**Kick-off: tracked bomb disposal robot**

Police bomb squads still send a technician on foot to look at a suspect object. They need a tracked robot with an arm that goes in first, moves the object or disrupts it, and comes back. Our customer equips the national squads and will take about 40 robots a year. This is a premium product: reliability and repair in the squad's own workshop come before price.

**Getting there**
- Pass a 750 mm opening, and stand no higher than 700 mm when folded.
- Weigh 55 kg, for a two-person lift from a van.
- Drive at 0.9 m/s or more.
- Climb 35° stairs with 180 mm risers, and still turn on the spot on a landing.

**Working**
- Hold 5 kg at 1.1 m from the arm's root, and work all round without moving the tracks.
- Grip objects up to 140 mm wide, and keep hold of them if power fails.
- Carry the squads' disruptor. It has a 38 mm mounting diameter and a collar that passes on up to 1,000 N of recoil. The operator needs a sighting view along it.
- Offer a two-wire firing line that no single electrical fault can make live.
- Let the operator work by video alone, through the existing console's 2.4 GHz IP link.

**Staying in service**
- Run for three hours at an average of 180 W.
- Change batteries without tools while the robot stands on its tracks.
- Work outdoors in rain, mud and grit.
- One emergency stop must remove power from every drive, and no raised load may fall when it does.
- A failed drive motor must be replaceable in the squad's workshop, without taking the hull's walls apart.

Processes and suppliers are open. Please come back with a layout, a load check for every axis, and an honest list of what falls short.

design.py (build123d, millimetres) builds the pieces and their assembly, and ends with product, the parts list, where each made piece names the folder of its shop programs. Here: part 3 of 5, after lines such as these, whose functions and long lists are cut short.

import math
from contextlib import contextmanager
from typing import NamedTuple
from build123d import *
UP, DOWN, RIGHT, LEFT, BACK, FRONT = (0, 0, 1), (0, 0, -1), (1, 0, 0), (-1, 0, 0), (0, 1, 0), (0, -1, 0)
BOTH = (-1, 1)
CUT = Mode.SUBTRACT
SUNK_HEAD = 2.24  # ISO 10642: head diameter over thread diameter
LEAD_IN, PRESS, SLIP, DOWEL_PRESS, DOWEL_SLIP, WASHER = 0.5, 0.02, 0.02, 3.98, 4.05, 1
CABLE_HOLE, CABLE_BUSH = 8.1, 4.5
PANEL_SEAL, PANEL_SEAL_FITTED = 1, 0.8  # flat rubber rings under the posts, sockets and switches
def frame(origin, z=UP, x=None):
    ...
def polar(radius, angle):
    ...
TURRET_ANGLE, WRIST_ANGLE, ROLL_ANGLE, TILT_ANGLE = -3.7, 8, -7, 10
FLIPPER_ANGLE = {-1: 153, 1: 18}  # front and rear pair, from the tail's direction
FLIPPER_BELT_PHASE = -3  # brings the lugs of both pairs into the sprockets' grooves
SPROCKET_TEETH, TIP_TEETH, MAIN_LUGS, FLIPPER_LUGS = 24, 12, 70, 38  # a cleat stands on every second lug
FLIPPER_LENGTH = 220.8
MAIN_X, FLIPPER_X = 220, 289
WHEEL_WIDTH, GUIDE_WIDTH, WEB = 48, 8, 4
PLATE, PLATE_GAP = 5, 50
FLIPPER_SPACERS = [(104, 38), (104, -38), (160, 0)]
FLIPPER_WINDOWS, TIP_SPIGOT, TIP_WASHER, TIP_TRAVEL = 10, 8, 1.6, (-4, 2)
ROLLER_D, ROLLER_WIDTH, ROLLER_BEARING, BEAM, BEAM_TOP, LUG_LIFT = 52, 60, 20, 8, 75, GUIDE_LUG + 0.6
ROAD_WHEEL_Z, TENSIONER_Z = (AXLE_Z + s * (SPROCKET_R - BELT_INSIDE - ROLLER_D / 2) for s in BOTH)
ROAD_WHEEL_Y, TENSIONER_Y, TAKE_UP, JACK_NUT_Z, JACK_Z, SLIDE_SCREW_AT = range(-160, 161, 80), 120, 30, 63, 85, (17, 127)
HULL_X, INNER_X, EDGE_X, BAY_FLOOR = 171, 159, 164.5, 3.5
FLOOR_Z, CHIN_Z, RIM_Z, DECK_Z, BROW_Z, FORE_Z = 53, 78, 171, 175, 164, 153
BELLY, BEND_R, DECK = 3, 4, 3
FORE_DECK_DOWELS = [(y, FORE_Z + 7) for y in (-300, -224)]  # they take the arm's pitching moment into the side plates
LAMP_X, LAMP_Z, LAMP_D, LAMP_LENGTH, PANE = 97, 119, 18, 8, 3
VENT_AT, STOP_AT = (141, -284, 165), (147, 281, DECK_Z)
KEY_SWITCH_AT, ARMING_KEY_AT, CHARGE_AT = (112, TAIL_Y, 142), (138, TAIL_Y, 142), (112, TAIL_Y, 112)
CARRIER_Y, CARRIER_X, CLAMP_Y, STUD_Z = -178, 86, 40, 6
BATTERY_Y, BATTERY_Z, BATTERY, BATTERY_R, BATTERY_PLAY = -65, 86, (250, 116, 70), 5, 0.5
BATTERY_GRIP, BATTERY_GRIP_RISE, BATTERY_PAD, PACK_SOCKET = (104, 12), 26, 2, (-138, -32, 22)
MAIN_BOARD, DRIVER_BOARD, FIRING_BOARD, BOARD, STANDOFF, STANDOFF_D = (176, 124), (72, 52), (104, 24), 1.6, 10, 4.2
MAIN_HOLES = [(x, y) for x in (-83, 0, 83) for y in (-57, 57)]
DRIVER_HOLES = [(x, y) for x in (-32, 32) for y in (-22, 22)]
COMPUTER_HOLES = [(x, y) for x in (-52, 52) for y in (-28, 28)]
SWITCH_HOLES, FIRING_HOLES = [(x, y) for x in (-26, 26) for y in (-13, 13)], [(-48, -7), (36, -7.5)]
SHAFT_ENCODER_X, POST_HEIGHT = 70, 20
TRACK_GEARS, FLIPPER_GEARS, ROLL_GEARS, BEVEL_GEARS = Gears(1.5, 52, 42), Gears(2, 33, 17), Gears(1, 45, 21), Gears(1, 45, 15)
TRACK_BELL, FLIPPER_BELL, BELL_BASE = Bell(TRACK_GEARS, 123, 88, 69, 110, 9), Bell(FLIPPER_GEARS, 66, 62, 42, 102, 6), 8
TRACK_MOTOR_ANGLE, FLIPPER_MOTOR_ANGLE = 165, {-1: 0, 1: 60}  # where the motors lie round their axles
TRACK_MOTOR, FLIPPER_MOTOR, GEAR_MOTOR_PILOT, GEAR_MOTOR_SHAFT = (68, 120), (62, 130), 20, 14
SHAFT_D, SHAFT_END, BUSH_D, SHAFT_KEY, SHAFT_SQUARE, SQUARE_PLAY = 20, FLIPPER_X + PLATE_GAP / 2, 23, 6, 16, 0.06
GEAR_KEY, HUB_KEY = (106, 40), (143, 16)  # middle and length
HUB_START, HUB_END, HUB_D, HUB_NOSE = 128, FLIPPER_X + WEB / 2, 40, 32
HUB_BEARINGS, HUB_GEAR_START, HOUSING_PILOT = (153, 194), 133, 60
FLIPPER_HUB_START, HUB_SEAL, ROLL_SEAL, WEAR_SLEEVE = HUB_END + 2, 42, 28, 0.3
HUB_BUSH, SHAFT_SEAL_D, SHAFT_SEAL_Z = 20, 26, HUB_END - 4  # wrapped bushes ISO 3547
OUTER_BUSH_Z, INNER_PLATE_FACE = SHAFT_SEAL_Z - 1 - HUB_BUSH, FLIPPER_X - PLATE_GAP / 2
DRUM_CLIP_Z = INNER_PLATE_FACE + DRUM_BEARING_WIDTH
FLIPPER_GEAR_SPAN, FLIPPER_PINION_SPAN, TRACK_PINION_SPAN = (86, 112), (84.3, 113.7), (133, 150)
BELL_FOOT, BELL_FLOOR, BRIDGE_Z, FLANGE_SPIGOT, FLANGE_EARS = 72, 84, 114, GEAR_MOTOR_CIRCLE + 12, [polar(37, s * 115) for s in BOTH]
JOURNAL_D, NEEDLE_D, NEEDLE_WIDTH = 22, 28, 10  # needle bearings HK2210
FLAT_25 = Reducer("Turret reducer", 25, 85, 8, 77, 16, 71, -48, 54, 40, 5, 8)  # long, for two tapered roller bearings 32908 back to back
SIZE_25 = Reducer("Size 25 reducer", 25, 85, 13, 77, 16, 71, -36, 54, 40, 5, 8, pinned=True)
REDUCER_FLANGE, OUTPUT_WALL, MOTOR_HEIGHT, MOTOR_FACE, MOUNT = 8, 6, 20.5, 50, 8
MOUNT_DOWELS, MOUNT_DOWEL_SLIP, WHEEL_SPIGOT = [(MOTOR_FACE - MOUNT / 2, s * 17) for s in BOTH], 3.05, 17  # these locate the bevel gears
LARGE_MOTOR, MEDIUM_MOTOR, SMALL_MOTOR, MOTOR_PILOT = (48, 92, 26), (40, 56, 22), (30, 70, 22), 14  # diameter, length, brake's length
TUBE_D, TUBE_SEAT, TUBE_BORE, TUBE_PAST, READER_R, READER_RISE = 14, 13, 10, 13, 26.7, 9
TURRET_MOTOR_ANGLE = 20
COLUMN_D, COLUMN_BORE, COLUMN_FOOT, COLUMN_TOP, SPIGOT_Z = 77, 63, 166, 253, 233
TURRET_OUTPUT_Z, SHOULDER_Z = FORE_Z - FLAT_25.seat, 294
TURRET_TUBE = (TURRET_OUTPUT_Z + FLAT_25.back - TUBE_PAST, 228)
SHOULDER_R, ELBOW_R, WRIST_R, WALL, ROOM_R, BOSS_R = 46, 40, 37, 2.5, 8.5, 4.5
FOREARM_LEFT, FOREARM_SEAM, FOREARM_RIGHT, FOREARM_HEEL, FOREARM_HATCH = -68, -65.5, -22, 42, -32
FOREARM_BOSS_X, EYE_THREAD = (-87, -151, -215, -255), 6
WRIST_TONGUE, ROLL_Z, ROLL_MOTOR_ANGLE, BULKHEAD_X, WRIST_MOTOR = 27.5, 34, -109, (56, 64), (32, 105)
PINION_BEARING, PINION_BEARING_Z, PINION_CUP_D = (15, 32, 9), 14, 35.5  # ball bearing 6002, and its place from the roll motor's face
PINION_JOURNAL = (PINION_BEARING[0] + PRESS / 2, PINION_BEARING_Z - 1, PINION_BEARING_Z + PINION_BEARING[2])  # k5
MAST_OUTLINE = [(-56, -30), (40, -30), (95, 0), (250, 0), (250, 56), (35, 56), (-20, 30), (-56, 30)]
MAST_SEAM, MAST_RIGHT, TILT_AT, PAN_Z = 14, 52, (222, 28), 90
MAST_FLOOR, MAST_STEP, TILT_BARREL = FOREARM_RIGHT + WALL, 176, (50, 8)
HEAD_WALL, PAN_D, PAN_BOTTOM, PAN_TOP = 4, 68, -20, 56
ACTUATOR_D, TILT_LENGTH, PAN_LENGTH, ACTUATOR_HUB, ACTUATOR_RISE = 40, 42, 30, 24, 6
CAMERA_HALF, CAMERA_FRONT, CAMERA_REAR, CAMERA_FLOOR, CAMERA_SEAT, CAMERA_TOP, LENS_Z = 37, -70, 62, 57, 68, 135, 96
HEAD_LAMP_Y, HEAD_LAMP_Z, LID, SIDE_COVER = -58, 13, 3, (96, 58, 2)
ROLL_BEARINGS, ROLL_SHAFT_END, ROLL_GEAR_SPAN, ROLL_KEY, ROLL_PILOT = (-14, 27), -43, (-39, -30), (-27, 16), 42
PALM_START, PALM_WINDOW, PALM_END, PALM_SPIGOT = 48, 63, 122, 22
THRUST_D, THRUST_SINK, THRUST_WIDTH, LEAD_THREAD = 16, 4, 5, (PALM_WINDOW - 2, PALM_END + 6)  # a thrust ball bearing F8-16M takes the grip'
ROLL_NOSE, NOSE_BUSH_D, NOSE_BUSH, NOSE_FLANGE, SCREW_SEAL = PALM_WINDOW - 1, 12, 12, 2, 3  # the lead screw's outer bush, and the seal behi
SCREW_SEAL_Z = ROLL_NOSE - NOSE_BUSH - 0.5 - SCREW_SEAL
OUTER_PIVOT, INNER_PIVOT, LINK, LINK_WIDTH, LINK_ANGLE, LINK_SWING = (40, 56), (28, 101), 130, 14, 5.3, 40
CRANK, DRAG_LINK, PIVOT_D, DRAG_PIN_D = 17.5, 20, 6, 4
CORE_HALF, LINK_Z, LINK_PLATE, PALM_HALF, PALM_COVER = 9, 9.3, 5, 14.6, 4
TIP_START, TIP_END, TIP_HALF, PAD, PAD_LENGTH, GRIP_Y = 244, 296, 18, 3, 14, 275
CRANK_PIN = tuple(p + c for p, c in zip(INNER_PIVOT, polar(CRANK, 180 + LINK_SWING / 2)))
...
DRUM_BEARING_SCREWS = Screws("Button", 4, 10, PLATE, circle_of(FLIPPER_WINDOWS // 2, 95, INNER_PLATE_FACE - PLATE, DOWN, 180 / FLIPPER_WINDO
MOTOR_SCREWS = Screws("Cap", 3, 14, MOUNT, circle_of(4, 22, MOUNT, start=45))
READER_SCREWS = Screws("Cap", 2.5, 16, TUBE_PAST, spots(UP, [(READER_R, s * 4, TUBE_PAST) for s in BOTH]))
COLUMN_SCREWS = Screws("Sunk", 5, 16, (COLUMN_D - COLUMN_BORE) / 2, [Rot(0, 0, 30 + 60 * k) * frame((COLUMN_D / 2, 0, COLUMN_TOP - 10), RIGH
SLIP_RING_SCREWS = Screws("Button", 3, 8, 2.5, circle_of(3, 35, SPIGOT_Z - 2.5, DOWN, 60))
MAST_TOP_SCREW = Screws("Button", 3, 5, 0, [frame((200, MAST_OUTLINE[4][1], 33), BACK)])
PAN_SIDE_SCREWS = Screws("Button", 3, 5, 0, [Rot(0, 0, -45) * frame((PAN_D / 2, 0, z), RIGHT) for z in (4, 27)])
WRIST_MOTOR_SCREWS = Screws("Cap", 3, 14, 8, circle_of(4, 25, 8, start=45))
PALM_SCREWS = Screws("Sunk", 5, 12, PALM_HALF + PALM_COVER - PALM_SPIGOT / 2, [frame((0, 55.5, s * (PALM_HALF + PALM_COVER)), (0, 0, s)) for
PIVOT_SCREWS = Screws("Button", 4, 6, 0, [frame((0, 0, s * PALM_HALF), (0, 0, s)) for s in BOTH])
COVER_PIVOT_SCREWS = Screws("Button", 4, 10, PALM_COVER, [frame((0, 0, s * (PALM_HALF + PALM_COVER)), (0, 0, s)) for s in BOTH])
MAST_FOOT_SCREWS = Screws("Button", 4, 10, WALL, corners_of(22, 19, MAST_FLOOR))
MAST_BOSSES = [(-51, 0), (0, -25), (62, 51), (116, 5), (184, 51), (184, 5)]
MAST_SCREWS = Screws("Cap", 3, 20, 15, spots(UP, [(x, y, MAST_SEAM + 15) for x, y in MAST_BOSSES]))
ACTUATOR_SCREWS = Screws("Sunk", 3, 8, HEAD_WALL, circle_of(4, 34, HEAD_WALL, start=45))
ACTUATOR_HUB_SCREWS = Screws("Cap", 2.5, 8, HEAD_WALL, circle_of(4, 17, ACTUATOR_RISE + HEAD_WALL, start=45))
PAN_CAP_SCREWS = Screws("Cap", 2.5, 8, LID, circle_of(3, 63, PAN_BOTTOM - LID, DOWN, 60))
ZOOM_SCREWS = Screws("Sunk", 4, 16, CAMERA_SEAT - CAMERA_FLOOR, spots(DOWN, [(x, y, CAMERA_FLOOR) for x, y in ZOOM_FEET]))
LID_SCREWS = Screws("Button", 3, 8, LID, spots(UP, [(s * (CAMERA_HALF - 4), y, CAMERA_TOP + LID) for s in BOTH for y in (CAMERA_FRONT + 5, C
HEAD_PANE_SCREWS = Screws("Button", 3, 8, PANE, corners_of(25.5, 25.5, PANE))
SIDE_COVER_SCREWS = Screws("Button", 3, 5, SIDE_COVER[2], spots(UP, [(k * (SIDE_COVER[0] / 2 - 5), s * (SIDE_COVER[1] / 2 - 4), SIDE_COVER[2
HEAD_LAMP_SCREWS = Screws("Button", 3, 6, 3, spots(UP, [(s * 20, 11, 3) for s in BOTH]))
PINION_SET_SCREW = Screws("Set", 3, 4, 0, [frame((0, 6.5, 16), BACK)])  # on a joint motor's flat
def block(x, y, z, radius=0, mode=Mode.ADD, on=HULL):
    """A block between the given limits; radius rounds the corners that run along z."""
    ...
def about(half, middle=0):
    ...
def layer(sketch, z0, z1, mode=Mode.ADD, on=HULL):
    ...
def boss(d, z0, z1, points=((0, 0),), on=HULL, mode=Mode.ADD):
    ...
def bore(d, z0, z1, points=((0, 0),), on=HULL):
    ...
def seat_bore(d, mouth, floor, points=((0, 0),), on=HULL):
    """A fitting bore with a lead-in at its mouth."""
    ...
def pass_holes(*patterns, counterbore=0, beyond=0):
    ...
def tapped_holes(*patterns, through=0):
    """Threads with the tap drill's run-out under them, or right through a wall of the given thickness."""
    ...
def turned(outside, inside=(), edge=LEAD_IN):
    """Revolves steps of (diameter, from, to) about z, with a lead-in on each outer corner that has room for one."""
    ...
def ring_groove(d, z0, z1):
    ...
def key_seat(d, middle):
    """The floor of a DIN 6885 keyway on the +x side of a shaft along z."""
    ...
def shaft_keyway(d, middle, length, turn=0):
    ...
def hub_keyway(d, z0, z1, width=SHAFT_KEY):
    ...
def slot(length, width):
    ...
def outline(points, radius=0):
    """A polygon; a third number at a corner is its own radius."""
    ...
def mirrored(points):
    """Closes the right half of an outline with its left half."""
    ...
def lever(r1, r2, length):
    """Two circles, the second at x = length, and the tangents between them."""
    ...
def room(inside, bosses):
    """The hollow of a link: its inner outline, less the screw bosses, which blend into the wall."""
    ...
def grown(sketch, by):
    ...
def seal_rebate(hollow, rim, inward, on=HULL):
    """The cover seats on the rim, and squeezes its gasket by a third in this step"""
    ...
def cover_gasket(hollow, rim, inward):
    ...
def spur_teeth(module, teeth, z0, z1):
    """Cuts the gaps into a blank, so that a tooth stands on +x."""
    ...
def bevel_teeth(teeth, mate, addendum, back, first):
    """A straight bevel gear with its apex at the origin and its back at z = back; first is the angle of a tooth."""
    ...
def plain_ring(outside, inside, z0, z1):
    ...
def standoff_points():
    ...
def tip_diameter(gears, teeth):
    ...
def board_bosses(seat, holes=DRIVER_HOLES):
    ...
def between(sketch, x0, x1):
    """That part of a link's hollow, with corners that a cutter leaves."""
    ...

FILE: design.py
def make_roll_shaft():
    (rear, front), end = ROLL_BEARINGS, ROLL_SHAFT_END
    first = end + THRUST_SINK
    with BuildPart() as shaft:
        turned([(24.96, end, rear), (25 + PRESS / 2, rear, front + 7), (ROLL_SEAL - 2 * WEAR_SLEEVE, front + 7, 40), (34, 40, PALM_START), (PALM_SPIGOT - 0.03, PALM_START, ROLL_NOSE)],
               [(THRUST_D + 0.3, end, first), (10, first, first + 12), (9, first + 12, SCREW_SEAL_Z), (NOSE_BUSH_D, SCREW_SEAL_Z, ROLL_NOSE)])
        ring_groove(24.6, rear + 7, front)  # relief between the k5 seats
        ring_groove(23.9, ROLL_GEAR_SPAN[0] - 1.3, ROLL_GEAR_SPAN[0])  # DIN 471
        shaft_keyway(25, *ROLL_KEY)
        tapped_holes(PALM_SCREWS.at(PALM_SEAT), through=PALM_SPIGOT / 2)
    return shaft.part


def make_roll_gear():
    (start, stop), end = ROLL_GEAR_SPAN, ROLL_BEARINGS[0]
    with BuildPart() as gear:
        turned([(tip_diameter(ROLL_GEARS, ROLL_GEARS.wheel), start, stop), (35, stop, end - 2)], [(25, start, end - 2)])
        spur_teeth(ROLL_GEARS.module, ROLL_GEARS.wheel, start, stop)
        hub_keyway(25, start, end)
    return gear.part


def make_roll_pinion():  # about its motor's face; a bearing of its own keeps the tooth force off the motor's shaft
    start, stop = (BULKHEAD_X[1] + z for z in ROLL_GEAR_SPAN)
    _, foot, shoulder = PINION_JOURNAL
    with BuildPart() as pinion:
        turned([PINION_JOURNAL, (PINION_BEARING[0] + 3, shoulder, start), (tip_diameter(ROLL_GEARS, ROLL_GEARS.pinion), start, stop)], [(8.02, foot, stop)])
        spur_teeth(ROLL_GEARS.module, ROLL_GEARS.pinion, start, stop)
        hub_keyway(8, foot, stop, 3)
    return pinion.part


def make_lead_screw():  # M8; its head and a thin nut hold it between the thrust bearing and the outer bush
    head = ROLL_SHAFT_END + THRUST_SINK - THRUST_WIDTH
    with BuildPart() as screw:
        turned([(14, head - 10, head), (8, head, LEAD_THREAD[1])])
        block(about(8), about(2.05), (head - 10, head - 3), mode=CUT)  # takes the motor's tang
    return screw.part


def make_lead_nut():
    with BuildPart() as nut:
        block(about(16), (-6, 6), about(PALM_HALF - 0.1))
        for s in BOTH:
            block((s * 6, s * 22), about(4.1), about(8), 2.2, CUT, Plane.XZ.location)
        bore(8, -6, 6, on=Plane.XZ.location)
        bore(DOWEL_PRESS, -PALM_HALF, PALM_HALF, [(s * CRANK_PIN[0], 0) for s in BOTH])
    return nut.part


def make_drag_link():
    with BuildPart() as link:
        layer(lever(3.8, 3.8, DRAG_LINK), -3.9, 3.9)
        boss(7.6, -CORE_HALF, CORE_HALF, [(DRAG_LINK, 0)])  # carries its pin right up to the cranks
        bore(DRAG_PIN_D + 0.05, -4, 4)
        bore(DOWEL_PRESS, -CORE_HALF, CORE_HALF, [(DRAG_LINK, 0)])
    return link.part


def make_palm():
    along = frame((0, 0, 0), BACK, RIGHT)
    with BuildPart() as palm:
        layer(outline(mirrored([(47, PALM_START), (47, 66), (35, 84), (35, 109), (20, 109), (20, 90), (16.1, 86), (16.1, PALM_WINDOW, 3.2)]), 5), -CORE_HALF, CORE_HALF)
        block(about(13), (PALM_START, PALM_WINDOW), about(PALM_HALF))
        seat_bore(PALM_SPIGOT, PALM_START, PALM_WINDOW, on=along)
        seat_bore(PIVOT_D, CORE_HALF, -CORE_HALF, [(s * x, y) for s in BOTH for x, y in (OUTER_PIVOT, INNER_PIVOT)])
        pass_holes(PALM_SCREWS, beyond=1)
    return palm.part


def make_palm_cover():
    with BuildPart() as cover:
        layer(outline(mirrored([(30, PALM_START), (31, 76), (36, 88), (36, PALM_END - 6), (12, PALM_END)]), 4), PALM_HALF, PALM_HALF + PALM_COVER)
        pass_holes(PALM_SCREWS, COVER_PIVOT_SCREWS.at(*[Pos(s * INNER_PIVOT[0], INNER_PIVOT[1]) for s in BOTH]))
    return cover.part


def gripper_link(crank):
    with BuildPart() as link:
        with BuildSketch() as plan:
            add(lever(LINK_WIDTH / 2, LINK_WIDTH / 2, LINK))
            if crank:
                angle = 90 + LINK_ANGLE + LINK_SWING / 2
                add(Rot(0, 0, angle) * lever(LINK_WIDTH / 2, 5, CRANK))
                fillet(plan.vertices().sort_by_distance((6, 7, 0))[0], 4.5)
                with Locations(polar(CRANK, angle)):
                    Circle((DRAG_PIN_D + 0.05) / 2, mode=CUT)
            with Locations((0, 0), (LINK, 0)):
                Circle((PIVOT_D + 0.1) / 2, mode=CUT)
            with Locations((LINK / 2, 0)):
                with GridLocations(21, 0, 5, 1):
                    SlotOverall(13, 7.5, mode=CUT)
        extrude(amount=LINK_PLATE / 2, both=True)
    return link.part


def make_outer_gripper_link():
    return gripper_link(False)


def make_inner_gripper_link():
    return gripper_link(True)


def make_gripper_finger():
    with BuildPart() as finger:
        layer(outline([(47, 176, 6), (62, 178, 6), (50, 234, 20), (25, TIP_END, 3), (PAD, TIP_END), (PAD, GRIP_Y + 7), (PAD + 7, GRIP_Y, 4.2), (PAD, GRIP_Y - 7),
                       (PAD, 254), (27, 238, 8)]), -TIP_HALF, TIP_HALF)
        for s in BOTH:
            block((0, 70), (170, TIP_START), (s * CORE_HALF, s * TIP_HALF), mode=CUT)
        for z in (-10, 0, 10):  # serrations
            block((0, 30), (TIP_END - 2.5, TIP_END), about(2.5, z), mode=CUT)
        seat_bore(PIVOT_D, CORE_HALF, -CORE_HALF, KNUCKLES)
        bore(10, -TIP_HALF, TIP_HALF, [(48, 201), (44, 215), (28, 257), (21, 276)])
        for y, half, floor in (((253, TIP_END - 7), TIP_HALF - 4, 15), ((193, 223), CORE_HALF - 3.5, 47)):  # hollowed from its outer edge
            block(y, about(half), (floor, 70), 4.2, CUT, SIDEWAYS)
    return finger.part


def make_finger_pad():
    with BuildPart() as pad:
        block(about(PAD_LENGTH / 2), about(TIP_HALF), (0, PAD), 1.5)
    return pad.part


def make_pivot_pin():
    with BuildPart() as pin:
        turned([(PIVOT_D + 0.03, -PALM_HALF, PALM_HALF)], edge=0.3)
        tapped_holes(PIVOT_SCREWS)
    return pin.part


# ================================================================ Camera mast and head
def mast_room():
    return room(grown(outline(MAST_OUTLINE, ROOM_R + WALL), -WALL), MAST_BOSSES)


def make_mast_base():
    with BuildPart() as base:
        layer(outline(MAST_OUTLINE, ROOM_R + WALL), FOREARM_RIGHT, MAST_SEAM)
        layer(mast_room(), MAST_FLOOR, MAST_SEAM, CUT)
        seal_rebate(mast_room(), MAST_SEAM, -1)
        bore(44, FOREARM_RIGHT, MAST_SEAM)  # for the cable, and the driver's way to the elbow's screws
        board_bosses(SWITCH_SEAT, SWITCH_HOLES)
        pass_holes(MAST_FOOT_SCREWS)
        tapped_holes(MAST_SCREWS)
    return base.part


def make_mast_shell():
    cheek = MAST_RIGHT - TILT_BARREL[1]
    with BuildPart() as shell:
        layer(outline(MAST_OUTLINE, ROOM_R + WALL), MAST_SEAM, MAST_RIGHT)
        block((MAST_STEP, 300), about(100), (cheek, MAST_RIGHT), mode=CUT)
        boss(TILT_BARREL[0], cheek, MAST_RIGHT, [TILT_AT])
        chamfer(shell.edges().group_by(Axis.Z)[-1], 1)
        layer(mast_room(), MAST_SEAM, cheek - WALL, CUT)
        layer(between(mast_room(), -100, MAST_STEP - 14), MAST_SEAM, MAST_RIGHT - WALL, CUT)
        bore(ACTUATOR_D + 2, -TILT_BARREL[1], 0, on=TILT_SEAT)
        tapped_holes(MAST_TOP_SCREW, through=WALL)
        bore(ACTUATOR_HUB + 1, 0, HEAD_WALL, on=TILT_SEAT)
        pass_holes(ACTUATOR_SCREWS.at(TILT_SEAT))
        pass_holes(MAST_SCREWS, counterbore=30)
    return shell.part


def make_mast_gasket():
    return cover_gasket(mast_room(), MAST_SEAM, -1)


def make_cable_bush():
    return plain_ring(8, 6, 0, CABLE_BUSH)


def actuator_hub_seat(on):
    bore(ACTUATOR_HUB, ACTUATOR_RISE - 1, ACTUATOR_RISE, on=on)
    bore(CABLE_HOLE, ACTUATOR_RISE, ACTUATOR_RISE + HEAD_WALL, on=on)
    pass_holes(ACTUATOR_HUB_SCREWS.at(on))


def make_pan_housing():
    with BuildPart() as housing:
        with BuildSketch(Plane.XY.offset(PAN_BOTTOM)):
            Circle(PAN_D / 2)
            flat, tangent = MAST_RIGHT + 1 - PAN_Z, polar(PAN_D / 2, 120)
            Polygon((flat, 17), (flat, -17), (tangent[0], -tangent[1]), tangent, align=None)
        extrude(amount=PAN_TOP - PAN_BOTTOM)
        bore(PAN_D - 10, PAN_BOTTOM, PAN_TOP - HEAD_WALL)
        bore(ACTUATOR_HUB + 1, 0, HEAD_WALL, on=PAN_SEAT)
        bore(24, ACTUATOR_RISE + HEAD_WALL, 80, on=TILT_IN_HEAD)  # the driver's way to the tilt screws
        actuator_hub_seat(TILT_IN_HEAD)
        pass_holes(ACTUATOR_SCREWS.at(PAN_SEAT))
        tapped_holes(PAN_CAP_SCREWS)
        tapped_holes(PAN_SIDE_SCREWS, through=6)
    return housing.part


def make_pan_cap():
    with BuildPart() as cap:
        boss(PAN_D + 1, PAN_BOTTOM - LID, PAN_BOTTOM)
        pass_holes(PAN_CAP_SCREWS)
    return cap.part


def camera_room():
    return outline(mirrored([(CAMERA_HALF - WALL, CAMERA_FRONT + 9), (CAMERA_HALF - WALL, CAMERA_REAR - 5)]), ROOM_R)


def make_camera_housing():
    with BuildPart() as housing:
        block(about(CAMERA_HALF), (CAMERA_FRONT, CAMERA_REAR), (CAMERA_FLOOR, CAMERA_TOP), 3)
        layer(camera_room(), CAMERA_SEAT, CAMERA_TOP, CUT)
        seal_rebate(camera_room(), CAMERA_TOP, -1)
        block(about(CAMERA_HALF - WALL), (-38, 28), (CAMERA_FLOOR + 1 + HEAD_WALL, CAMERA_SEAT), ROOM_R, CUT)
        block(about(22), about(22), (-9, 0), 6, CUT, HEAD_PANE)
        block(about(SIDE_COVER[0] / 2 - 7), about(SIDE_COVER[1] / 2 - 8), (-WALL, 0), 6, CUT, HEAD_SIDE)
        tapped_holes(SIDE_COVER_SCREWS.at(HEAD_SIDE), through=WALL)
        block(about(10), (CAMERA_FRONT + 9, CAMERA_REAR - 5), (CAMERA_FLOOR + 1 + HEAD_WALL, CAMERA_SEAT), ROOM_R, CUT)
        actuator_hub_seat(PAN_SEAT)
        pass_holes(ZOOM_SCREWS)
        tapped_holes(LID_SCREWS, HEAD_PANE_SCREWS.at(HEAD_PANE))
    return housing.part


def make_camera_side_cover():
    with BuildPart() as cover:
        block(about(SIDE_COVER[0] / 2), about(SIDE_COVER[1] / 2), (0, SIDE_COVER[2]), 4)
        pass_holes(SIDE_COVER_SCREWS)
    return cover.part


def make_camera_lid():
    with BuildPart() as lid:
        block(about(CAMERA_HALF), (CAMERA_FRONT, CAMERA_REAR), (CAMERA_TOP, CAMERA_TOP + LID), 3)
        bore(CABLE_HOLE, -LID, 0, [(0, 16)], HEAD_LAMP)
        pass_holes(LID_SCREWS)
        tapped_holes(HEAD_LAMP_SCREWS.at(HEAD_LAMP), through=LID)
    return lid.part


def make_camera_gasket():
    return cover_gasket(camera_room(), CAMERA_TOP, -1)


def make_camera_window():
    with BuildPart() as window:
        block(about(31), about(31), (0, PANE), 4)
        pass_holes(HEAD_PANE_SCREWS)
    return window.part


def make_head_lamp_housing():
    face = frame((0, 0, HEAD_LAMP_Z), FRONT, RIGHT)
    with BuildPart() as housing:
        layer(outline(mirrored([(25, -HEAD_LAMP_Z), (25, 3 - HEAD_LAMP_Z), (13, 3 - HEAD_LAMP_Z, 3.2), (13, 13, 12)])), -24, 0, on=face)
        bore(LAMP_D + 0.1, -LAMP_LENGTH - 1, 0, on=face)
        bore(13, -21, 0, on=face)
        bore(CABLE_HOLE, 0, HEAD_LAMP_Z, [(0, 16)])
        pass_holes(HEAD_LAMP_SCREWS)
    return housing.part


# ================================================================ Bought parts, to their outer sizes
def make_screw(head, m, length):
    cap, button, key = {2.5: 4.5, 3: 5.5, 4: 7, 5: 8.5, 6: 10}[m], 1.9 * m, {2.5: 1.5, 3: 2, 4: 2.5, 5: 3, 6: 4}[m]
    top = {"Cap": [(m / 2, 0), (cap / 2, 0), (cap / 2, m)], "Button": [(m / 2, 0), (button / 2, 0), (button / 2, 0.1 * m), (0.75 * m, 0.34 * m), (0.42 * m, 0.55 * m)],
           "Sunk": [(m / 2, (1 - SUNK_HEAD) * m / 2), (SUNK_HEAD * m / 2, 0)]}.get(head, [(m / 2, 0)])
    with BuildPart() as screw:
        with BuildSketch(Plane.XZ):
            Polygon((0, -length), (m / 2, -length), *top, (0, top[-1][1]), align=None)
        revolve(axis=Axis.Z)
        if head != "Stud":
            with BuildSketch(Plane.XY.offset(top[-1][1])):
                RegularPolygon({"Cap": 0.8 * m, "Set": m / 2}.get(head, key) / 2, 6, major_radius=False)
            extrude(amount=-0.4 * m, mode=CUT)
    return screw.part


def make_nut(m, flats, height):
    with BuildPart() as nut:
        with BuildSketch():
            RegularPolygon(flats / 2, 6, major_radius=False)
            Circle(m / 2, mode=CUT)
        extrude(amount=height)
    return nut.part


def make_round(outside, inside=()):
    with BuildPart() as part:
        turned(outside, inside, edge=0.3)
    return part.part


def make_bearing_ring(bore_d, outside, width, inner):
    split = bore_d + 0.32 * (outside - bore_d)
    return plain_ring(split, bore_d, 0, width) if inner else plain_ring(outside, split + 0.1, 0, width)


def make_flanged_bush(bore_d, outside, flange, length, lip):
    with BuildPart() as bush:
        turned([(outside + 2 * PRESS, -length, 0), (flange, 0, lip)], [(bore_d + 0.06, -length, lip)], edge=0)
    return bush.part


def make_circlip(groove, outside, thickness, opening):
    with BuildPart() as clip:
        turned([(outside, 0, thickness)], [(groove, 0, thickness)], edge=0)
        block((-outside, 0), about(opening / 2), (0, thickness), mode=CUT)
    return clip.part


def make_lip_seal(shaft, outside, width=4):  # its lip is drawn free, inside the shaft's size
    with BuildPart() as seal:
        turned([(outside + 0.1, 0, width)], [(shaft + 2, 0, width - 1), (shaft - 0.6, width - 1, width)], edge=0)
    return seal.part


def make_standoff():
    with BuildPart() as standoff:
        boss(STANDOFF_D, 0, STANDOFF)
        bore(3, STANDOFF - 4, STANDOFF)
    return standoff.part


def make_parallel_key(length):
    with BuildPart() as key:
        layer(slot(length, SHAFT_KEY), 0, SHAFT_KEY)
    return key.part


def make_gear_motor(size, side_socket):  # gearbox, short torque motor, brake and drive, one behind the other
    d, length = size
    with BuildPart() as motor:
        turned([(d - 1, -length, 18 - length), (d - 6, 18 - length, 32 - length), (d - 3, 32 - length, -0.4 * length), (d, -0.4 * length, 0), (GEAR_MOTOR_PILOT - 0.04, 0, 3)])
        bore(17.1, -20, 3)
        if side_socket:
            block((d / 2 - 4, d / 2 + 4), about(6), (1 - length, 21 - length))
        else:
            block(about(8), about(6), (-length - 4, -length))
        tapped_holes(gear_motor_screws(TRACK_BELL).at(Pos(0, 0, -TRACK_BELL.face)))
    return motor.part


def make_gear_motor_shaft(bell, span):
    start, end = (z - bell.face for z in span)
    with BuildPart() as shaft:
        turned([(17, -19.9, start), (GEAR_MOTOR_SHAFT, start, end + 3 * (bell is TRACK_BELL))], edge=0.3)
        if bell is TRACK_BELL:
            ring_groove(13.4, end, end + 1.1)
        block((0, GEAR_MOTOR_SHAFT / 2 + 2), about(2.5), (start + 1, end - 1))  # key DIN 6885, 5 x 5
    return shaft.part


def cup_floor(unit):
    """Where the flexspline ends and the output bearing begins."""
    return -35 if unit is FLAT_25 else -11


def make_reducer_housing(unit):
    with BuildPart() as housing:
        turned([(unit.flange, unit.back, unit.land), (unit.body - 0.04, unit.land, -2)],
               [(28.1, unit.back, unit.back + 3), (unit.cup + 2, unit.back + 3, cup_floor(unit) + 0.1), (unit.output + 0.1, cup_floor(unit) + 0.1, -2)], edge=0.3)
        pass_holes(flange_screws(unit))
        tapped_holes(READER_SCREWS.at(reader_seat(unit)))
    return housing.part


def make_reducer_output(unit):  # the bearing's inner ring with the flexspline's cup
    mouth, floor = unit.back + 4, cup_floor(unit)
    with BuildPart() as output:
        turned([(unit.cup, mouth, floor), (unit.output - 0.04, floor, 0)], [(unit.cup - 1.6, mouth, floor - 1), (TUBE_D + 1 if unit is FLAT_25 else TUBE_SEAT, floor - 1, 0)], edge=0.3)
        tapped_holes(output_screws(unit))
        if unit.pinned:
            bore(DOWEL_PRESS, -6, 0, unit.dowels)
    return output.part


def make_reducer_input(unit):  # the hollow shaft with the wave generator
    face, end = unit.back - 1, cup_floor(unit) - 1.2
    with BuildPart() as shaft:
        turned([(WHEEL_SPIGOT - SLIP, face - 2.5, face), (28, face, unit.back + 4), (unit.cup - 2, unit.back + 4, unit.back + 12), (19, unit.back + 12, end)], [(TUBE_D + 1, face - 2.5, end)], edge=0.3)
        tapped_holes(wheel_screws(unit))
    return shaft.part


def make_bevel_wheel():
    back = MOTOR_HEIGHT - REDUCER_FLANGE - 1
    with BuildPart() as wheel:
        bevel_teeth(BEVEL_GEARS.wheel, BEVEL_GEARS.pinion, 0.8, back, 180)
        bore(28, 0, back - 3)
        bore(WHEEL_SPIGOT, 0, back)
        pass_holes(wheel_screws(SIZE_25).at(Pos(0, 0, -SIZE_25.apex)))
    return wheel.part


PINION_SEAT = Pos(0, 0, MOTOR_FACE) * Rot(180, 0, 0)


def make_bevel_pinion():
    with BuildPart() as pinion:
        bevel_teeth(BEVEL_GEARS.pinion, BEVEL_GEARS.wheel, 1, 25, 0)
        boss(13, 25, 39)
        bore(6, 26, 39)
        block((0, 4), about(1), (26, 39), mode=CUT)  # keyway DIN 6885
        tapped_holes(PINION_SET_SCREW.seen_from(PINION_SEAT), through=6)
    return pinion.part


def make_joint_motor(size):
    d, length, _ = size
    with BuildPart() as motor:
        turned([(d, -length, 0), (MOTOR_PILOT - 0.04, 0, 2)], [(8.1, -length, 2)])
        tapped_holes(MOTOR_SCREWS)
    return motor.part


def make_joint_brake(size):
    d, length, brake = size
    with BuildPart() as part:
        turned([(d - 2, -length - brake, -length - 5), (d - 6, -length - 5, -length)])
        bore(8.1, -length - 12, -length)
    return part.part


def make_joint_rotor(size):
    with BuildPart() as shaft:
        turned([(8, -size[1] - 11.9, 11), (6, 11, 22)], edge=0)  # the tooth force pushes the pinion against this shoulder
        block((0, 3.8), about(1), (11.5, 21.5))  # key DIN 6885, 2 x 2
        block(about(2), (2.5, 4), (13.5, 18.5), mode=CUT)
    return shaft.part


def make_joint_encoder_reader():
    with BuildPart() as reader:
        block((12.4, 30), about(7), (READER_RISE, TUBE_PAST))
        block((23.5, 30), about(7), (0, READER_RISE))
        pass_holes(READER_SCREWS)
    return reader.part


def make_shaft_encoder_reader():
    with BuildPart() as reader:
        block(about(7), about(16), (POST_HEIGHT, POST_HEIGHT + 4.5))
        pass_holes(SHAFT_READER_SCREWS)
    return reader.part


def make_slip_ring():
    with BuildPart() as capsule:
        turned([(43, SPIGOT_Z - 2.5, SPIGOT_Z), (22, SPIGOT_Z, SPIGOT_Z + 26)])
        bore(TUBE_BORE - 0.5, SPIGOT_Z - 3, SPIGOT_Z + 22)
        block((15, 25), about(25), (SPIGOT_Z - 3, SPIGOT_Z), mode=CUT)
        pass_holes(SLIP_RING_SCREWS)
    return capsule.part


def make_slip_ring_rotor():  # floats in the tube, which holds it by two lugs
    with BuildPart() as rotor:
        turned([(TUBE_BORE - 0.6, SPIGOT_Z - 13, SPIGOT_Z + 21.9)], edge=0.3)
        block(about(TUBE_SEAT / 2), about(1.5), (TURRET_TUBE[1] - 3.5, TURRET_TUBE[1] + 1))
    return rotor.part


def make_wrist_motor():
    d, length = WRIST_MOTOR
    with BuildPart() as motor:
        turned([(d, -length, 20 - length), (d - 2, 20 - length, -42), (d, -42, 0), (15.96, 0, 2)])
        bore(8.1, -15, 2)
        bore(16.2, -18, -14.8)
        tapped_holes(WRIST_MOTOR_SCREWS)
    return motor.part


def make_wrist_motor_shaft(length, tang):
    with BuildPart() as shaft:
        boss(8, -14.9, length)
        boss(16, -17.9, -14.9)  # the planet carrier
        if tang:
            for s in BOTH:
                block(about(5), (s * 2, s * 5), (9, length), mode=CUT)
        else:
            block((0, 5.2), about(1.5), (13, length - 1))  # key DIN 6885, 3 x 3
    return shaft.part


def make_head_actuator(length):
    with BuildPart() as case:
        turned([(ACTUATOR_D, -length, 0)])
        bore(ACTUATOR_HUB + 0.1, -10, 0)
        tapped_holes(ACTUATOR_SCREWS)
    return case.part


def make_head_actuator_hub():
    with BuildPart() as hub:
        turned([(ACTUATOR_HUB - 0.04, -9.9, ACTUATOR_RISE)], edge=0.3)
        tapped_holes(ACTUATOR_HUB_SCREWS)
    return hub.part


def make_zoom_camera():
    with BuildPart() as camera:
        block(about(25), (-52, 42), (CAMERA_SEAT, CAMERA_SEAT + 51), 3)
        boss(42, -18, -11, on=HEAD_PANE)
        bore(34, -13, -11, on=HEAD_PANE)
        tapped_holes(ZOOM_SCREWS)
    return camera.part

def make_drive_camera():
    with BuildPart() as camera:
        block(about(15), about(15), (-NOSE_DEPTH, -2), 3.5)
        boss(16, -2, -0.5)
    return camera.part


def make_battery():  # with a bow handle and its socket at the hatch's end
    (length, _, height), (span, bar), (x, y, z), grip = BATTERY, BATTERY_GRIP, PACK_SOCKET, BATTERY_PAD - HULL_X
    with BuildPart() as pack:
        Box(*BATTERY, align=(Align.CENTER, Align.CENTER, Align.MIN))
        fillet(pack.edges() - pack.faces().sort_by(Axis.X)[0].edges(), BATTERY_R)
        with BuildSketch() as bow:
            for inset, mode in ((0, Mode.ADD), (bar, CUT)):
                add(outline([(-length / 2, inset - span / 2, 0), (grip + inset, inset - span / 2), (grip + inset, span / 2 - inset), (-length / 2, span / 2 - inset, 0)], 8), mode=mode)
        layer(bow.sketch, *about(bar / 2, height / 2 + BATTERY_GRIP_RISE))
        block((x - 10, -length / 2), (y - 18, y), about(14, z))
    return pack.part


def make_module(holes, height):  # a shielded case on a carrier with four holes
    x, y = holes[-1]
    with BuildPart() as module:
        block(about(x + 4), about(y + 4), (0, BOARD), 2)
        block(about(x - 5), about(y + 1), (BOARD, height), 2)
        bore(3.2, 0, BOARD, holes)
    return module.part


def make_tie_mount():
    with BuildPart() as mount:
        block(about(6.5), about(6.5), (0, 1.2), 1)
        block(about(4), about(2.5), (1.2, 4))
        block(about(1.6), about(2.5), (1.2, 2.8), mode=CUT)
    return mount.part


def make_eye_bolt():
    with BuildPart() as eye:
        turned([(4, -EYE_THREAD, 0), (9, 0, 4)], edge=0)
        with Locations(frame((0, 0, 12), RIGHT)):
            Torus(8, 2)
    return eye.part


# ================================================================ Where each copy goes, in the order of assembly
PLACES, BODIES, JOINS, JOINTS, COUPLES, LOOPS, DRIVES, ORDER = {}, {"hull": []}, [], [], [], [], [], []
OPEN_GROUPS = [ORDER]


def point(at, *local):
    return [round(v, 4) for v in (at * Pos(*local or (0, 0, 0))).position]


def heading(at, way=UP):
    return [round(v, 6) for v in (at * Pos(*way)).position - at.position]


def place(piece, body, at, **joined):
    PLACES.setdefault(piece, []).append(at)
    copy = f"{piece}-{len(PLACES[piece])}"
    BODIES.setdefault(body, []).append(copy)
    JOINS.extend([copy, other, how] for how, other in joined.items())
    return copy


def put(copies, at, way=UP, travel=120):
    """One step: from a direction, along a list of moves (both in the frame at), or by a word for what has no way in."""
    how = {"in_place": way} if isinstance(way, str) else {"path": [heading(at, move) for move in way]} if isinstance(way, list) else {"from": heading(at, way), "travel": travel}
    OPEN_GROUPS[-1].append({"put": copies, **(how if OPEN_GROUPS[-1] else {})})


def fit(piece, body, at, way=UP, travel=120, **joined):
    put([copy := place(piece, body, at, **joined)], at, way, travel)
    return copy


def fit_unit(parts, at, way=UP, travel=120):
    put(copies := [place(piece, body, at * Rot(0, 0, *(turn or [0]))) for piece, body, *turn in parts], at, way, travel)
    return copies


def fit_washer(name, body, at):
    fit_unit([(piece, body) for piece in ([f"{name} ring", f"{name} lip"] if "seal" in name else [name])], at, UP, 20)


def screw_in(screws, body, at=HULL):
    for spot in screws.at(at).places:
        if screws.washer:
            fit_washer(screws.washer, body, spot)
        fit(screw_name(screws.head, screws.m, screws.length), body, spot * Pos(0, 0, screws.lift), UP, screws.length + 5)


def bed(copy, *seats):
    JOINS.extend([copy, seat, "glue"] for seat in seats)


def fit_cover(piece, gasket, body, at, way=UP):
    with built_aside(piece.lower(), at, way):
        fit(gasket, body, at, tuple(-v for v in way), glue=fit(piece, body, at))


def fit_belt(kind, body, at):
    """The rubber is pressed round the cords, and the belt is laid round its loose sprockets on the bench."""
    band = place(f"{kind} cord band", body, at)
    with built_aside(f"belt on {band.lower()}", at, "wound"):
        put([band], at)
        belt = fit(f"{kind} track", body, at, "poured", overmould=band)
    return belt


def screw_name(head, m, length):
    return f"{head}{'' if head == 'Stud' else ' screw'} M{m}x{length}"


@contextmanager
def built_aside(name, at, way=UP, travel=150):
    OPEN_GROUPS.append(steps := [])
    yield
    OPEN_GROUPS.pop()
    OPEN_GROUPS[-1].append({"group": name, "steps": steps})
    put(["@" + name], at, way, travel)


def hinge(name, on, at, way=UP, moves=None, **words):
    JOINTS.append({"name": name, "type": "hinge", "on": on, "moves": moves or name, "at": point(at), "axis": heading(at, way), **words})


def couple(follows, drive, between, **words):
    COUPLES.append({"follows": follows, "drive": drive, "between": between, **words})


def drive(joint, by, rated, peak, speed, brake=True, **words):
    DRIVES.append({"joint": joint, "by": by, "rated": rated, "peak": peak, "speed": speed, "brake": brake, **words})


def pinion_turn(gears, lead):
    """Brings a pinion into mesh with a wheel whose tooth lags their centre line by that angle."""
    return 180 + (180 + lead * gears.wheel) / gears.pinion


SIDE_NAME, END_NAME, HUBS, HUB_GEARS = {-1: "left", 1: "right"}, {-1: "front", 1: "rear"}, {}, {}


def wheel_name(side, end):
    return f"{SIDE_NAME[side]} {'track' if end > 0 else 'front wheel'}"


def fit_gear_motor(kind, bell, seat, rotor, turn):
    face = seat * Pos(0, 0, bell.face)
    motor = fit_unit([(f"{kind} gear motor", "hull"), (f"{kind} gear motor shaft", rotor, turn)], face, DOWN)
    screw_in(gear_motor_screws(bell), "hull", seat)
    hinge(rotor, "hull", face, (0, 0, heading(seat)[0]))
    return motor


def fit_bell(kind, bell, seat):
    copy = fit(f"{kind} motor bell", "hull", seat)
    for x, y in bell_dowels(bell):
        fit("Dowel pin 4x12", "hull", seat * Pos(x, y, INNER_X - bell.dowel_depth), press=copy)
    return copy


def fit_spindle(kind, housing, piece, still, turning, at, seats):
    """The inner rings are tight, and the outer ones slide in with retaining compound. A tube backs the first inner ring while the shaft goes through it, so no force passes the balls."""
    rings = [(f"{kind} bearing outer ring", still), (f"{kind} bearing inner ring", turning)]
    first = fit_unit(rings, at * Pos(0, 0, seats[1]))
    fit(f"{kind} seal", still, at * Pos(0, 0, seats[1] + 8), press=housing)
    with built_aside(f"{turning} spindle", at):
        shaft = fit(piece, turning, at)
        fit(f"{kind} wear sleeve", turning, at * Pos(0, 0, seats[1] + 7), DOWN, press=shaft)
    for outer, inner in (first, fit_unit(rings, at * Pos(0, 0, seats[0]), DOWN)):
        JOINS.extend([[outer, housing, "glue"], [inner, shaft, "press"]])
    return shaft


def fit_side(side):
    plate = fit(f"{SIDE_NAME[side].capitalize()} side plate", "hull", HULL)
    for end in BOTH:
        at, wheel = axle(side, end), wheel_name(side, end)
        bed(housing := fit("Axle housing", "hull", at), plate)
        screw_in(HOUSING_SCREWS, "hull", at)
        HUBS[wheel] = fit_spindle("Hub", housing, "Wheel hub", "hull", wheel, at, HUB_BEARINGS)
        fit("Inner hub bush", wheel, at * frame((0, 0, HUB_START), DOWN), press=HUBS[wheel])
        fit("Outer hub bush", wheel, at * Pos(0, 0, OUTER_BUSH_Z), press=HUBS[wheel])
        hinge(wheel, "hull", at * Pos(0, 0, HULL_X + 6), (0, 0, side))
        if end > 0:
            fit("Parallel key 6x16", wheel, at * key_seat(HUB_D, HUB_KEY[0]))
        HUB_GEARS[wheel] = fit("Track gear" if end > 0 else "Hub collar", wheel, at, DOWN)
        fit("Circlip 40", wheel, at * Pos(0, 0, HUB_GEAR_START - 1.8), DOWN)


def fit_track_drive(side):
    """It goes into the closed hull from above. With its three screws out it comes off its short dowels, out of mesh and up again, past the other side's motor."""
    wheel = wheel_name(side, 1)
    seat, rotor, turn = bell_seat(TRACK_BELL, side, 1), f"{wheel} pinion", pinion_turn(TRACK_GEARS, side * TRACK_MOTOR_ANGLE)
    with built_aside(f"{wheel} drive", HULL, [(-3.5 * side, 0, 0), (0, *polar(14, TRACK_MOTOR_ANGLE)), (0, 0, 140)]):
        fit_bell("Track", TRACK_BELL, seat)
        motor = fit_gear_motor("Track", TRACK_BELL, seat, rotor, turn)
        pinion = fit("Track pinion", rotor, seat * Rot(0, 0, turn))
        fit("Circlip 14", rotor, seat * Pos(0, 0, TRACK_PINION_SPAN[1] + 0.05))
    screw_in(bell_screws(TRACK_BELL), "hull", seat)
    couple(rotor, wheel, [pinion, HUB_GEARS[wheel]], ratio=-TRACK_GEARS.wheel / TRACK_GEARS.pinion)
    drive(wheel, motor, 21, 45, 720)


def fit_flipper_drive(end):
    pair, at, seat = f"{END_NAME[end]} flippers", axle(-1, end, FLIPPER_ANGLE[end]), bell_seat(FLIPPER_BELL, -1, end)
    rotor, turn = f"{END_NAME[end]} flipper pinion", pinion_turn(FLIPPER_GEARS, FLIPPER_ANGLE[end] - FLIPPER_MOTOR_ANGLE[end])
    with built_aside(f"{END_NAME[end]} flipper drive", at, DOWN, 240):
        bell = fit_bell("Flipper", FLIPPER_BELL, seat)
        fit("Needle bearing", "hull", seat * Pos(0, 0, BELL_FLOOR - NEEDLE_WIDTH + 0.1), DOWN, press=bell)
        fit("Cross shaft bush", "hull", at * Pos(0, 0, BELL_FLOOR), press=bell)
        shaft = fit("Flipper shaft", pair, at, UP, 500)
        for side in (0, 180):
            fit("Parallel key 6x40", pair, at * Rot(0, 0, side) * key_seat(SHAFT_D, GEAR_KEY[0]), [(0, 0, 5), (250, 0, 0)])
        gear = fit("Flipper gear", pair, at, UP, 240)
        pinion = fit("Flipper pinion", rotor, seat * Rot(0, 0, turn))
        with built_aside(f"{rotor} bridge", seat):
            fit("Needle bearing", "hull", seat * Pos(0, 0, BRIDGE_Z), press=fit("Pinion bridge", "hull", seat))
        screw_in(BRIDGE_SCREWS, "hull", seat)
        fit("Shaft encoder ring", pair, at * Pos(0, 0, -SHAFT_ENCODER_X), DOWN, 280, glue=shaft)
    screw_in(bell_screws(FLIPPER_BELL), "hull", seat)
    with built_aside(f"{END_NAME[end]} flipper motor", seat, DOWN, 400):
        fit("Flipper motor flange", "hull", seat)
        motor = fit_gear_motor("Flipper", FLIPPER_BELL, seat, rotor, turn)
    screw_in(MOTOR_FLANGE_SCREWS, "hull", seat)
    hinge(pair, "hull", at * Pos(0, 0, BELL_FLOOR - 4), DOWN)
    couple(rotor, pair, [pinion, gear], ratio=-FLIPPER_GEARS.wheel / FLIPPER_GEARS.pinion)
    drive(pair, motor, 90, 135, 24)


def fit_joint_drive(name, link, next_link, unit, motor_size, ratio, at, rating):
    """Reducer, bevel gears and motor of one arm joint, all put in from the reducer's back."""
    size, wave, rotor, seat = unit.name, f"{name} input", f"{name} rotor", at * motor_seat(unit)
    housing, output, generator = fit_unit([(f"{size} housing", link), (f"{size} output", next_link, TURRET_ANGLE - TURRET_MOTOR_ANGLE if name == "turret" else WRIST_ANGLE * (name == "wrist")),
                                           (f"{size} input", wave)], at, DOWN)
    screw_in(flange_screws(unit), link, at)
    wheel = fit("Bevel wheel", wave, at * Pos(0, 0, unit.apex), DOWN)
    screw_in(wheel_screws(unit), wave, at)
    with built_aside(f"{name} motor", at, DOWN):
        mount = fit("Motor mount", link, seat)
        for x, y in MOUNT_DOWELS:
            fit("Dowel pin 3x8", link, at * Pos(x, y, unit.seat - 4), press=mount)
        motor, _, shaft = fit_unit([(f"{motor_size} joint motor", link), (f"{motor_size} joint brake", link), (f"{motor_size} joint motor shaft", rotor)], seat, DOWN)
        screw_in(MOTOR_SCREWS, link, seat)
        pinion = fit("Bevel pinion", rotor, seat * PINION_SEAT, DOWN)
        screw_in(PINION_SET_SCREW, rotor, seat)
    screw_in(mount_screws(unit), link, at)
    if name != "turret":
        bed(housing, f"{link.capitalize()}-1")  # round the pilot only: the flange grips dry
        tube = fit(f"{name.capitalize()} cable tube", next_link, at, DOWN, press=output)
        fit("Joint encoder ring", next_link, at * reader_seat(unit), glue=tube)
        fit("Joint encoder reader", link, at * reader_seat(unit))
        screw_in(READER_SCREWS, link, at * reader_seat(unit))
    for x, y in unit.dowels:
        fit("Dowel pin 4x12", next_link, at * Pos(x, y, -6), press=output)
    hinge(wave, link, at * Pos(0, 0, unit.back + 2))
    hinge(rotor, link, seat)
    couple(wave, name, [generator, output], ratio=ratio, unit=True)
    couple(rotor, wave, [pinion, wheel], ratio=BEVEL_GEARS.wheel / BEVEL_GEARS.pinion)
    drive(name, [motor, shaft], *rating)


def fit_board(piece, holes, body, at):
    fit(piece, body, at)
    screw_in(board_screws(holes, 5 if body == "hull" else 6), body, at)


def fit_panel_part(piece, nut, wall, body, at, seal=None):
    if seal:
        fit(seal, body, at, UP, 30)
    fit(piece, body, at * Pos(0, 0, PANEL_SEAL_FITTED if seal else 0))
    fit(nut, body, at * frame((0, 0, -wall), DOWN), UP, 30)


def fit_hull():
    fit_side(-1)
    for end in BOTH:
        fit_flipper_drive(end)
    with built_aside("right side", HULL, RIGHT, 260):
        fit_side(1)
    with built_aside("nose", HULL, FRONT):
        nose = fit("Nose plate", "hull", HULL)
        bed(fit("Nose window", "hull", NOSE_EYE), nose)
        for piece, way in (("Drive camera", DOWN), ("Camera bar", DOWN), ("Nose hood", UP)):
            fit(piece, "hull", NOSE_EYE, way)
        for screws in (CAMERA_BAR_SCREWS, NOSE_PANE_SCREWS, HOOD_SCREWS):
            screw_in(screws, "hull", NOSE_EYE)
        for side, seat in LAMP_SEATS.items():
            fit("Lamp", "hull", seat * Pos(0, 0, -PANE), glue=nose)
            bed(fit("Lamp lens", "hull", seat * Pos(0, 0, -PANE / 2) * Rot(0, 90 - 90 * side, 0), (0, 0, side)), nose)
        screw_in(LENS_SCREWS, "hull")
        fit_tie_mounts("nose", "hull", BACK)
    screw_in(NOSE_SCREWS, "hull")
    with built_aside("tail", HULL, BACK):
        tail = fit("Tail plate", "hull", HULL)
        for piece, at in (("Key switch", KEY_SWITCH_AT), ("Key switch", ARMING_KEY_AT), ("Charge socket", CHARGE_AT)):
            fit_panel_part(piece, "Panel nut M16", 3, "hull", frame(at, BACK), "Switch seal")
    screw_in(TAIL_SCREWS, "hull")
    with built_aside("belly", HULL, DOWN):
        belly = fit("Belly", "hull", HULL)
        for x, y in standoff_points():
            fit("Standoff", "hull", Pos(x, y, FLOOR_Z - BELLY), DOWN, press=belly)
        for seat in MEMBER_SEATS:
            bed(fit("Cross member", "hull", seat * SIDEWAYS, BACK), belly)
            screw_in(MEMBER_SCREWS, "hull", seat)
        fit("Battery tray", "hull", TRAY_SEAT)
        for seat in MEMBER_SEATS:
            screw_in(TRAY_SCREWS, "hull", seat)
            fit("Battery strap", "hull", seat)
            screw_in(STRAP_SCREWS, "hull", seat)
        for seat in POST_SEATS.values():
            bed(fit("Encoder post", "hull", seat), belly)
            screw_in(POST_SCREWS, "hull", seat)
            fit("Shaft encoder reader", "hull", seat)
            screw_in(SHAFT_READER_SCREWS, "hull", seat)
        fit_board("Main board", MAIN_HOLES, "hull", MAIN_SEAT)
        fit_board("Video computer", COMPUTER_HOLES, "hull", COMPUTER_SEAT)
        fit_board("Joint driver board", DRIVER_HOLES, "hull", TURRET_DRIVER_SEAT)
        fit_tie_mounts("belly", "hull", UP)
    screw_in(BELLY_SCREWS, "hull")
    with built_aside("fore deck", HULL):
        fore_deck = fit("Fore deck", "hull", HULL)
        fit("Vent", "hull", Pos(*VENT_AT))
        fit_joint_drive("turret", "hull", "turret", FLAT_25, "Small", -160, TURRET_UNIT, (40, 90, 20))
        stay = fit("Tube stay", "hull", TURRET_UNIT * reader_seat(FLAT_25))
        screw_in(READER_SCREWS, "hull", TURRET_UNIT * reader_seat(FLAT_25))
        fit("Turret cable tube", "hull", TURRET, press=stay)
    screw_in(FORE_DECK_SCREWS, "hull")
    for side, name in SIDE_NAME.items():
        for y, z in FORE_DECK_DOWELS:
            dowel = fit("Dowel pin 6x20", "hull", frame((side * (HULL_X - 20), y, z), (side, 0, 0)), press=fore_deck)
            JOINS.append([dowel, f"{name.capitalize()} side plate-1", "press"])
    for plate in (nose, tail, belly, fore_deck):
        bed(plate, "Left side plate-1", "Right side plate-1")
    bed(belly, nose, tail)
    bed(fore_deck, nose, "Turret reducer housing-1")
    for side in BOTH:
        fit_track_drive(side)
    fit_tie_mounts("hull", "hull", UP)


def fit_battery():
    """Two thumb screws open the hatch. The plug is pulled, and the pack drawn out by its handle, with the robot on its tracks."""
    fit("Battery", "hull", PACK_SEAT, LEFT, 470)
    with built_aside("battery hatch", HATCH_SEAT):
        hatch = fit("Battery hatch", "hull", HATCH_SEAT)
        fit("Hatch gasket", "hull", HATCH_SEAT, DOWN, glue=hatch)
        fit("Battery pad", "hull", HATCH_SEAT * Pos(0, BATTERY_GRIP_RISE), DOWN, glue=hatch)
        for spot in HATCH_SCREWS.at(HATCH_SEAT).places:
            fit("Hatch screw ferrule", "hull", spot, UP, 20, press=hatch)
    for spot in HATCH_SCREWS.at(HATCH_SEAT).places:
        fit("Hatch thumb screw", "hull", spot, UP, 30)


def fit_stops(cover, thickness, *patterns):
    for screws in patterns:
        for spot in screws.places:
            fit(f"Deck stop M{screws.m}", "hull", spot * frame((0, 0, -thickness), DOWN, BACK), UP, 15, glue=cover)


def fit_deck():
    """It goes on from behind, under the turret's bracket, once the slip ring is wired."""
    from_behind = [(0, 0, 30), (0, 60, 0), (0, 0, 160)]
    with built_aside("deck", HULL, from_behind):
        deck = fit("Deck", "hull", HULL)
        fit("Deck gasket", "hull", HULL, DOWN, glue=deck)
        fit_stops(deck, DECK, DECK_SCREWS, DECK_END_SCREWS)
        for seat in RAIL_SEATS:
            bed(fit("Deck rail", "hull", seat), deck)
            screw_in(RAIL_SCREWS, "hull", seat)
        for seat in HANDLE_SEATS:
            bed(fit("Handle", "hull", seat), deck)
            screw_in(HANDLE_SCREWS, "hull", seat)
            for spot in HANDLE_SCREWS.at(seat).places:
                fit_washer("Bonded seal M5", "hull", under := spot * frame((0, 0, -HANDLE_SCREWS.grip), DOWN))
                fit("Lock nut M5", "hull", under * Pos(0, 0, WASHER), UP, 20)
        fit_panel_part("Emergency stop button", "Panel nut M16", DECK, "hull", Pos(*STOP_AT), "Switch seal")
    screw_in(DECK_SCREWS, "hull")
    screw_in(DECK_END_SCREWS, "hull")
    fit("Rail carrier", "hull", CARRIER_SEAT, from_behind)
    screw_in(RAIL_KEY_SCREWS, "hull", CARRIER_SEAT)
    for seat in (CARRIER_SEAT * at for at in CLAMP_SEATS):
        screw_in(CLAMP_STUD, "hull", seat)
        fit("Rail clamp", "hull", seat, RIGHT, 50)
        fit("Thumb nut", "hull", seat * frame((10, 0, STUD_Z), RIGHT), UP, 40)


def fit_roller(name, at, side):
    with built_aside(name, at):
        wheel = fit("Road wheel", name, at * Pos(0, 0, MAIN_X))
        for way in (UP, DOWN):
            outer, _ = fit_unit([("Road wheel bearing outer ring", name), ("Road wheel bearing inner ring", "hull")], at * frame((0, 0, MAIN_X + ROLLER_BEARING * way[2]), way))
            JOINS.append([outer, wheel, "press"])
    screw_in(ROLLER_SCREW, "hull", at)
    hinge(name, "hull", at * Pos(0, 0, MAIN_X), (0, 0, side))
    return wheel


def fit_roller_frame(piece, at, side, axles, inward):
    """It goes in between the belt's runs, clear of the lugs, and is then moved onto its run."""
    with built_aside(f"{piece.lower()} of {next(iter(axles))}", at, [(0, inward, 0), (0, 0, 160)]):
        fit(piece, "hull", at)
        for x, y in axles.values():
            fit("Stub axle", "hull", at * Pos(x, y))
            screw_in(STUB_SCREW, "hull", at * Pos(x, y))
        return {name: fit_roller(name, at * Pos(x, y), side) for name, (x, y) in axles.items()}


def fit_main_track(side):
    for end in BOTH:  # slid on by hand over the shaft's square, and only then squeezed into the hub
        at, wheel = axle(side, end), wheel_name(side, end)
        fit("Cross shaft seal", wheel, at * Pos(0, 0, SHAFT_SEAL_Z), press=HUBS[wheel])
    with built_aside(f"{SIDE_NAME[side]} belt and sprockets", flank(side)):
        put(sprockets := [place("Sprocket", wheel_name(side, end), axle(side, end) * Pos(0, 0, MAIN_X)) for end in BOTH], HULL)
        belt = fit_belt("Main", "hull", axle(1, 1, 180) * Pos(0, 0, side * MAIN_X))
    idlers = {wheel_name(side, -1): sprockets[0]}
    idlers |= fit_roller_frame("Road wheel beam", flank(side), side, {f"{SIDE_NAME[side]} road wheel {k}": (y, ROAD_WHEEL_Z) for k, y in enumerate(ROAD_WHEEL_Y, 1)}, LUG_LIFT)
    screw_in(BEAM_SCREWS, "hull", flank(side))
    slide = flank(side) * SLIDE_SEATS[side]
    idlers |= fit_roller_frame("Tension slide", slide, side, {f"{SIDE_NAME[side]} tension roller": (0, TENSIONER_Z)}, -LUG_LIFT)
    for screws in (SLIDE_SCREWS, JACK_SCREW):
        screw_in(screws, "hull", slide)
    for name, wheel in idlers.items():
        couple(name, wheel_name(side, 1), [wheel, sprockets[1]], belt=belt)


def fit_tension_cam(k, body, middle):
    """At the inner (0) or the outer (1) end of a tip axle."""
    stop, screw = (screws._replace(places=[screws.places[k]]) for screws in (CAM_STOP_SCREWS, TIP_SCREWS.at(Pos(FLIPPER_LENGTH, 0))))
    screw_in(stop, body, middle)
    fit("Tension cam", body, middle * screw.places[0], UP, 20)
    screw_in(screw, body, middle)


def fit_flipper(side, end):
    """The cross shaft carries its outer plate, and a bearing on the sprockets' drum its inner one."""
    wheel, pair, tip = wheel_name(side, end), f"{END_NAME[end]} flippers", f"{END_NAME[end]} {SIDE_NAME[side]} tip wheel"
    at = axle(side, end, FLIPPER_ANGLE[end])
    middle, run = at * Pos(0, 0, FLIPPER_X), axle(1, end, FLIPPER_ANGLE[end]) * Pos(0, 0, side * FLIPPER_X)
    posts, nose = [middle * Pos(x, y) for x, y in FLIPPER_SPACERS], middle * Pos(FLIPPER_LENGTH, 0)
    inner_screw, outer_screw = (SPACER_SCREWS._replace(places=[spot]) for spot in SPACER_SCREWS.places)
    with built_aside(f"{END_NAME[end]} {SIDE_NAME[side]} flipper frame", at):
        fit("Inner flipper plate", pair, middle * Pos(0, 0, -PLATE_GAP / 2 - PLATE))
        with built_aside(f"{wheel} drum", at):
            drum = fit("Sprocket drum", wheel, axle(side, end))
            _, inner = fit_unit([("Flipper bearing outer ring", pair), ("Flipper bearing inner ring", wheel)], at * Pos(0, 0, INNER_PLATE_FACE))
            JOINS.append([inner, drum, "press"])
            fit("Circlip 65", wheel, at * Pos(0, 0, DRUM_CLIP_Z + 0.05))
        fit("Flipper bearing housing", pair, at)
        screw_in(DRUM_BEARING_SCREWS, pair, at)
        for post in posts:
            fit("Flipper spacer", pair, post)
        fit("Flipper skid", pair, middle)
        for post in posts:
            fit("Circlip 14", pair, post * Pos(0, 0, GUIDE_WIDTH / 2 + 0.15))
        with built_aside(tip, nose):
            idler = fit("Tip wheel", tip, run * Pos(FLIPPER_LENGTH, 0) * Rot(0, 0, FLIPPER_BELT_PHASE * SPROCKET_TEETH / TIP_TEETH))
            pin = fit("Tip axle", pair, nose)
            for way in (UP, DOWN):
                rings = fit_unit([("Tip bearing outer ring", tip), ("Tip bearing inner ring", pair)], nose * frame((0, 0, 15 * way[2]), way))
                JOINS.extend([ring, seat, "press"] for ring, seat in zip(rings, (idler, pin)))
                fit("Washer M8", pair, nose * frame((0, 0, (PLATE_GAP / 2 - TIP_WASHER) * way[2]), way), UP, 15)
        screw_in(inner_screw.at(*posts), pair)
        fit_tension_cam(0, pair, middle)
        sprocket = fit("Sprocket", wheel, axle(side, end) * Pos(0, 0, FLIPPER_X))
        belt = fit_belt("Flipper", pair, run)
    screw_in(SPROCKET_SCREWS, wheel, axle(side, end))
    fit("Hub thrust washer", wheel, at * Pos(0, 0, HUB_END))
    fit("Flipper hub", pair, at)
    fit("Outer flipper plate", pair, at * Pos(0, 0, SHAFT_END))
    for screws in (FLIPPER_HUB_SCREWS.at(at), SHAFT_END_SCREW.at(at), outer_screw.at(*posts)):
        screw_in(screws, pair)
    fit_tension_cam(1, pair, middle)
    hinge(tip, pair, nose, (0, 0, side))
    couple(tip, wheel, [idler, sprocket], belt=belt)


def fit_turret():
    column = fit("Turret column", "turret", TURRET)
    screw_in(output_screws(FLAT_25), "turret", TURRET * Pos(0, 0, TURRET_OUTPUT_Z))
    fit("Turret tube bush", "turret", TURRET * COLUMN_FLOOR, press=column)
    fit("Joint encoder ring", "hull", TURRET * COLUMN_FLOOR, glue="Turret cable tube-1")
    fit("Joint encoder reader", "turret", TURRET * COLUMN_FLOOR)
    screw_in(READER_SCREWS, "turret", TURRET * COLUMN_FLOOR)
    with built_aside("shoulder bracket", TURRET):
        bracket = fit("Shoulder bracket", "turret", TURRET)
        fit("Cable bush", "turret", TURRET * Pos(20, 0, SHOULDER_Z - 24.5 - CABLE_BUSH), glue=bracket)
        fit_unit([("Slip ring", "turret"), ("Slip ring rotor", "hull")], TURRET, DOWN)
        screw_in(SLIP_RING_SCREWS, "turret", TURRET)
    bed(bracket, column)
    screw_in(COLUMN_SCREWS, "turret", TURRET)
    hinge("turret", "hull", TURRET_UNIT * Pos(0, 0, -6))
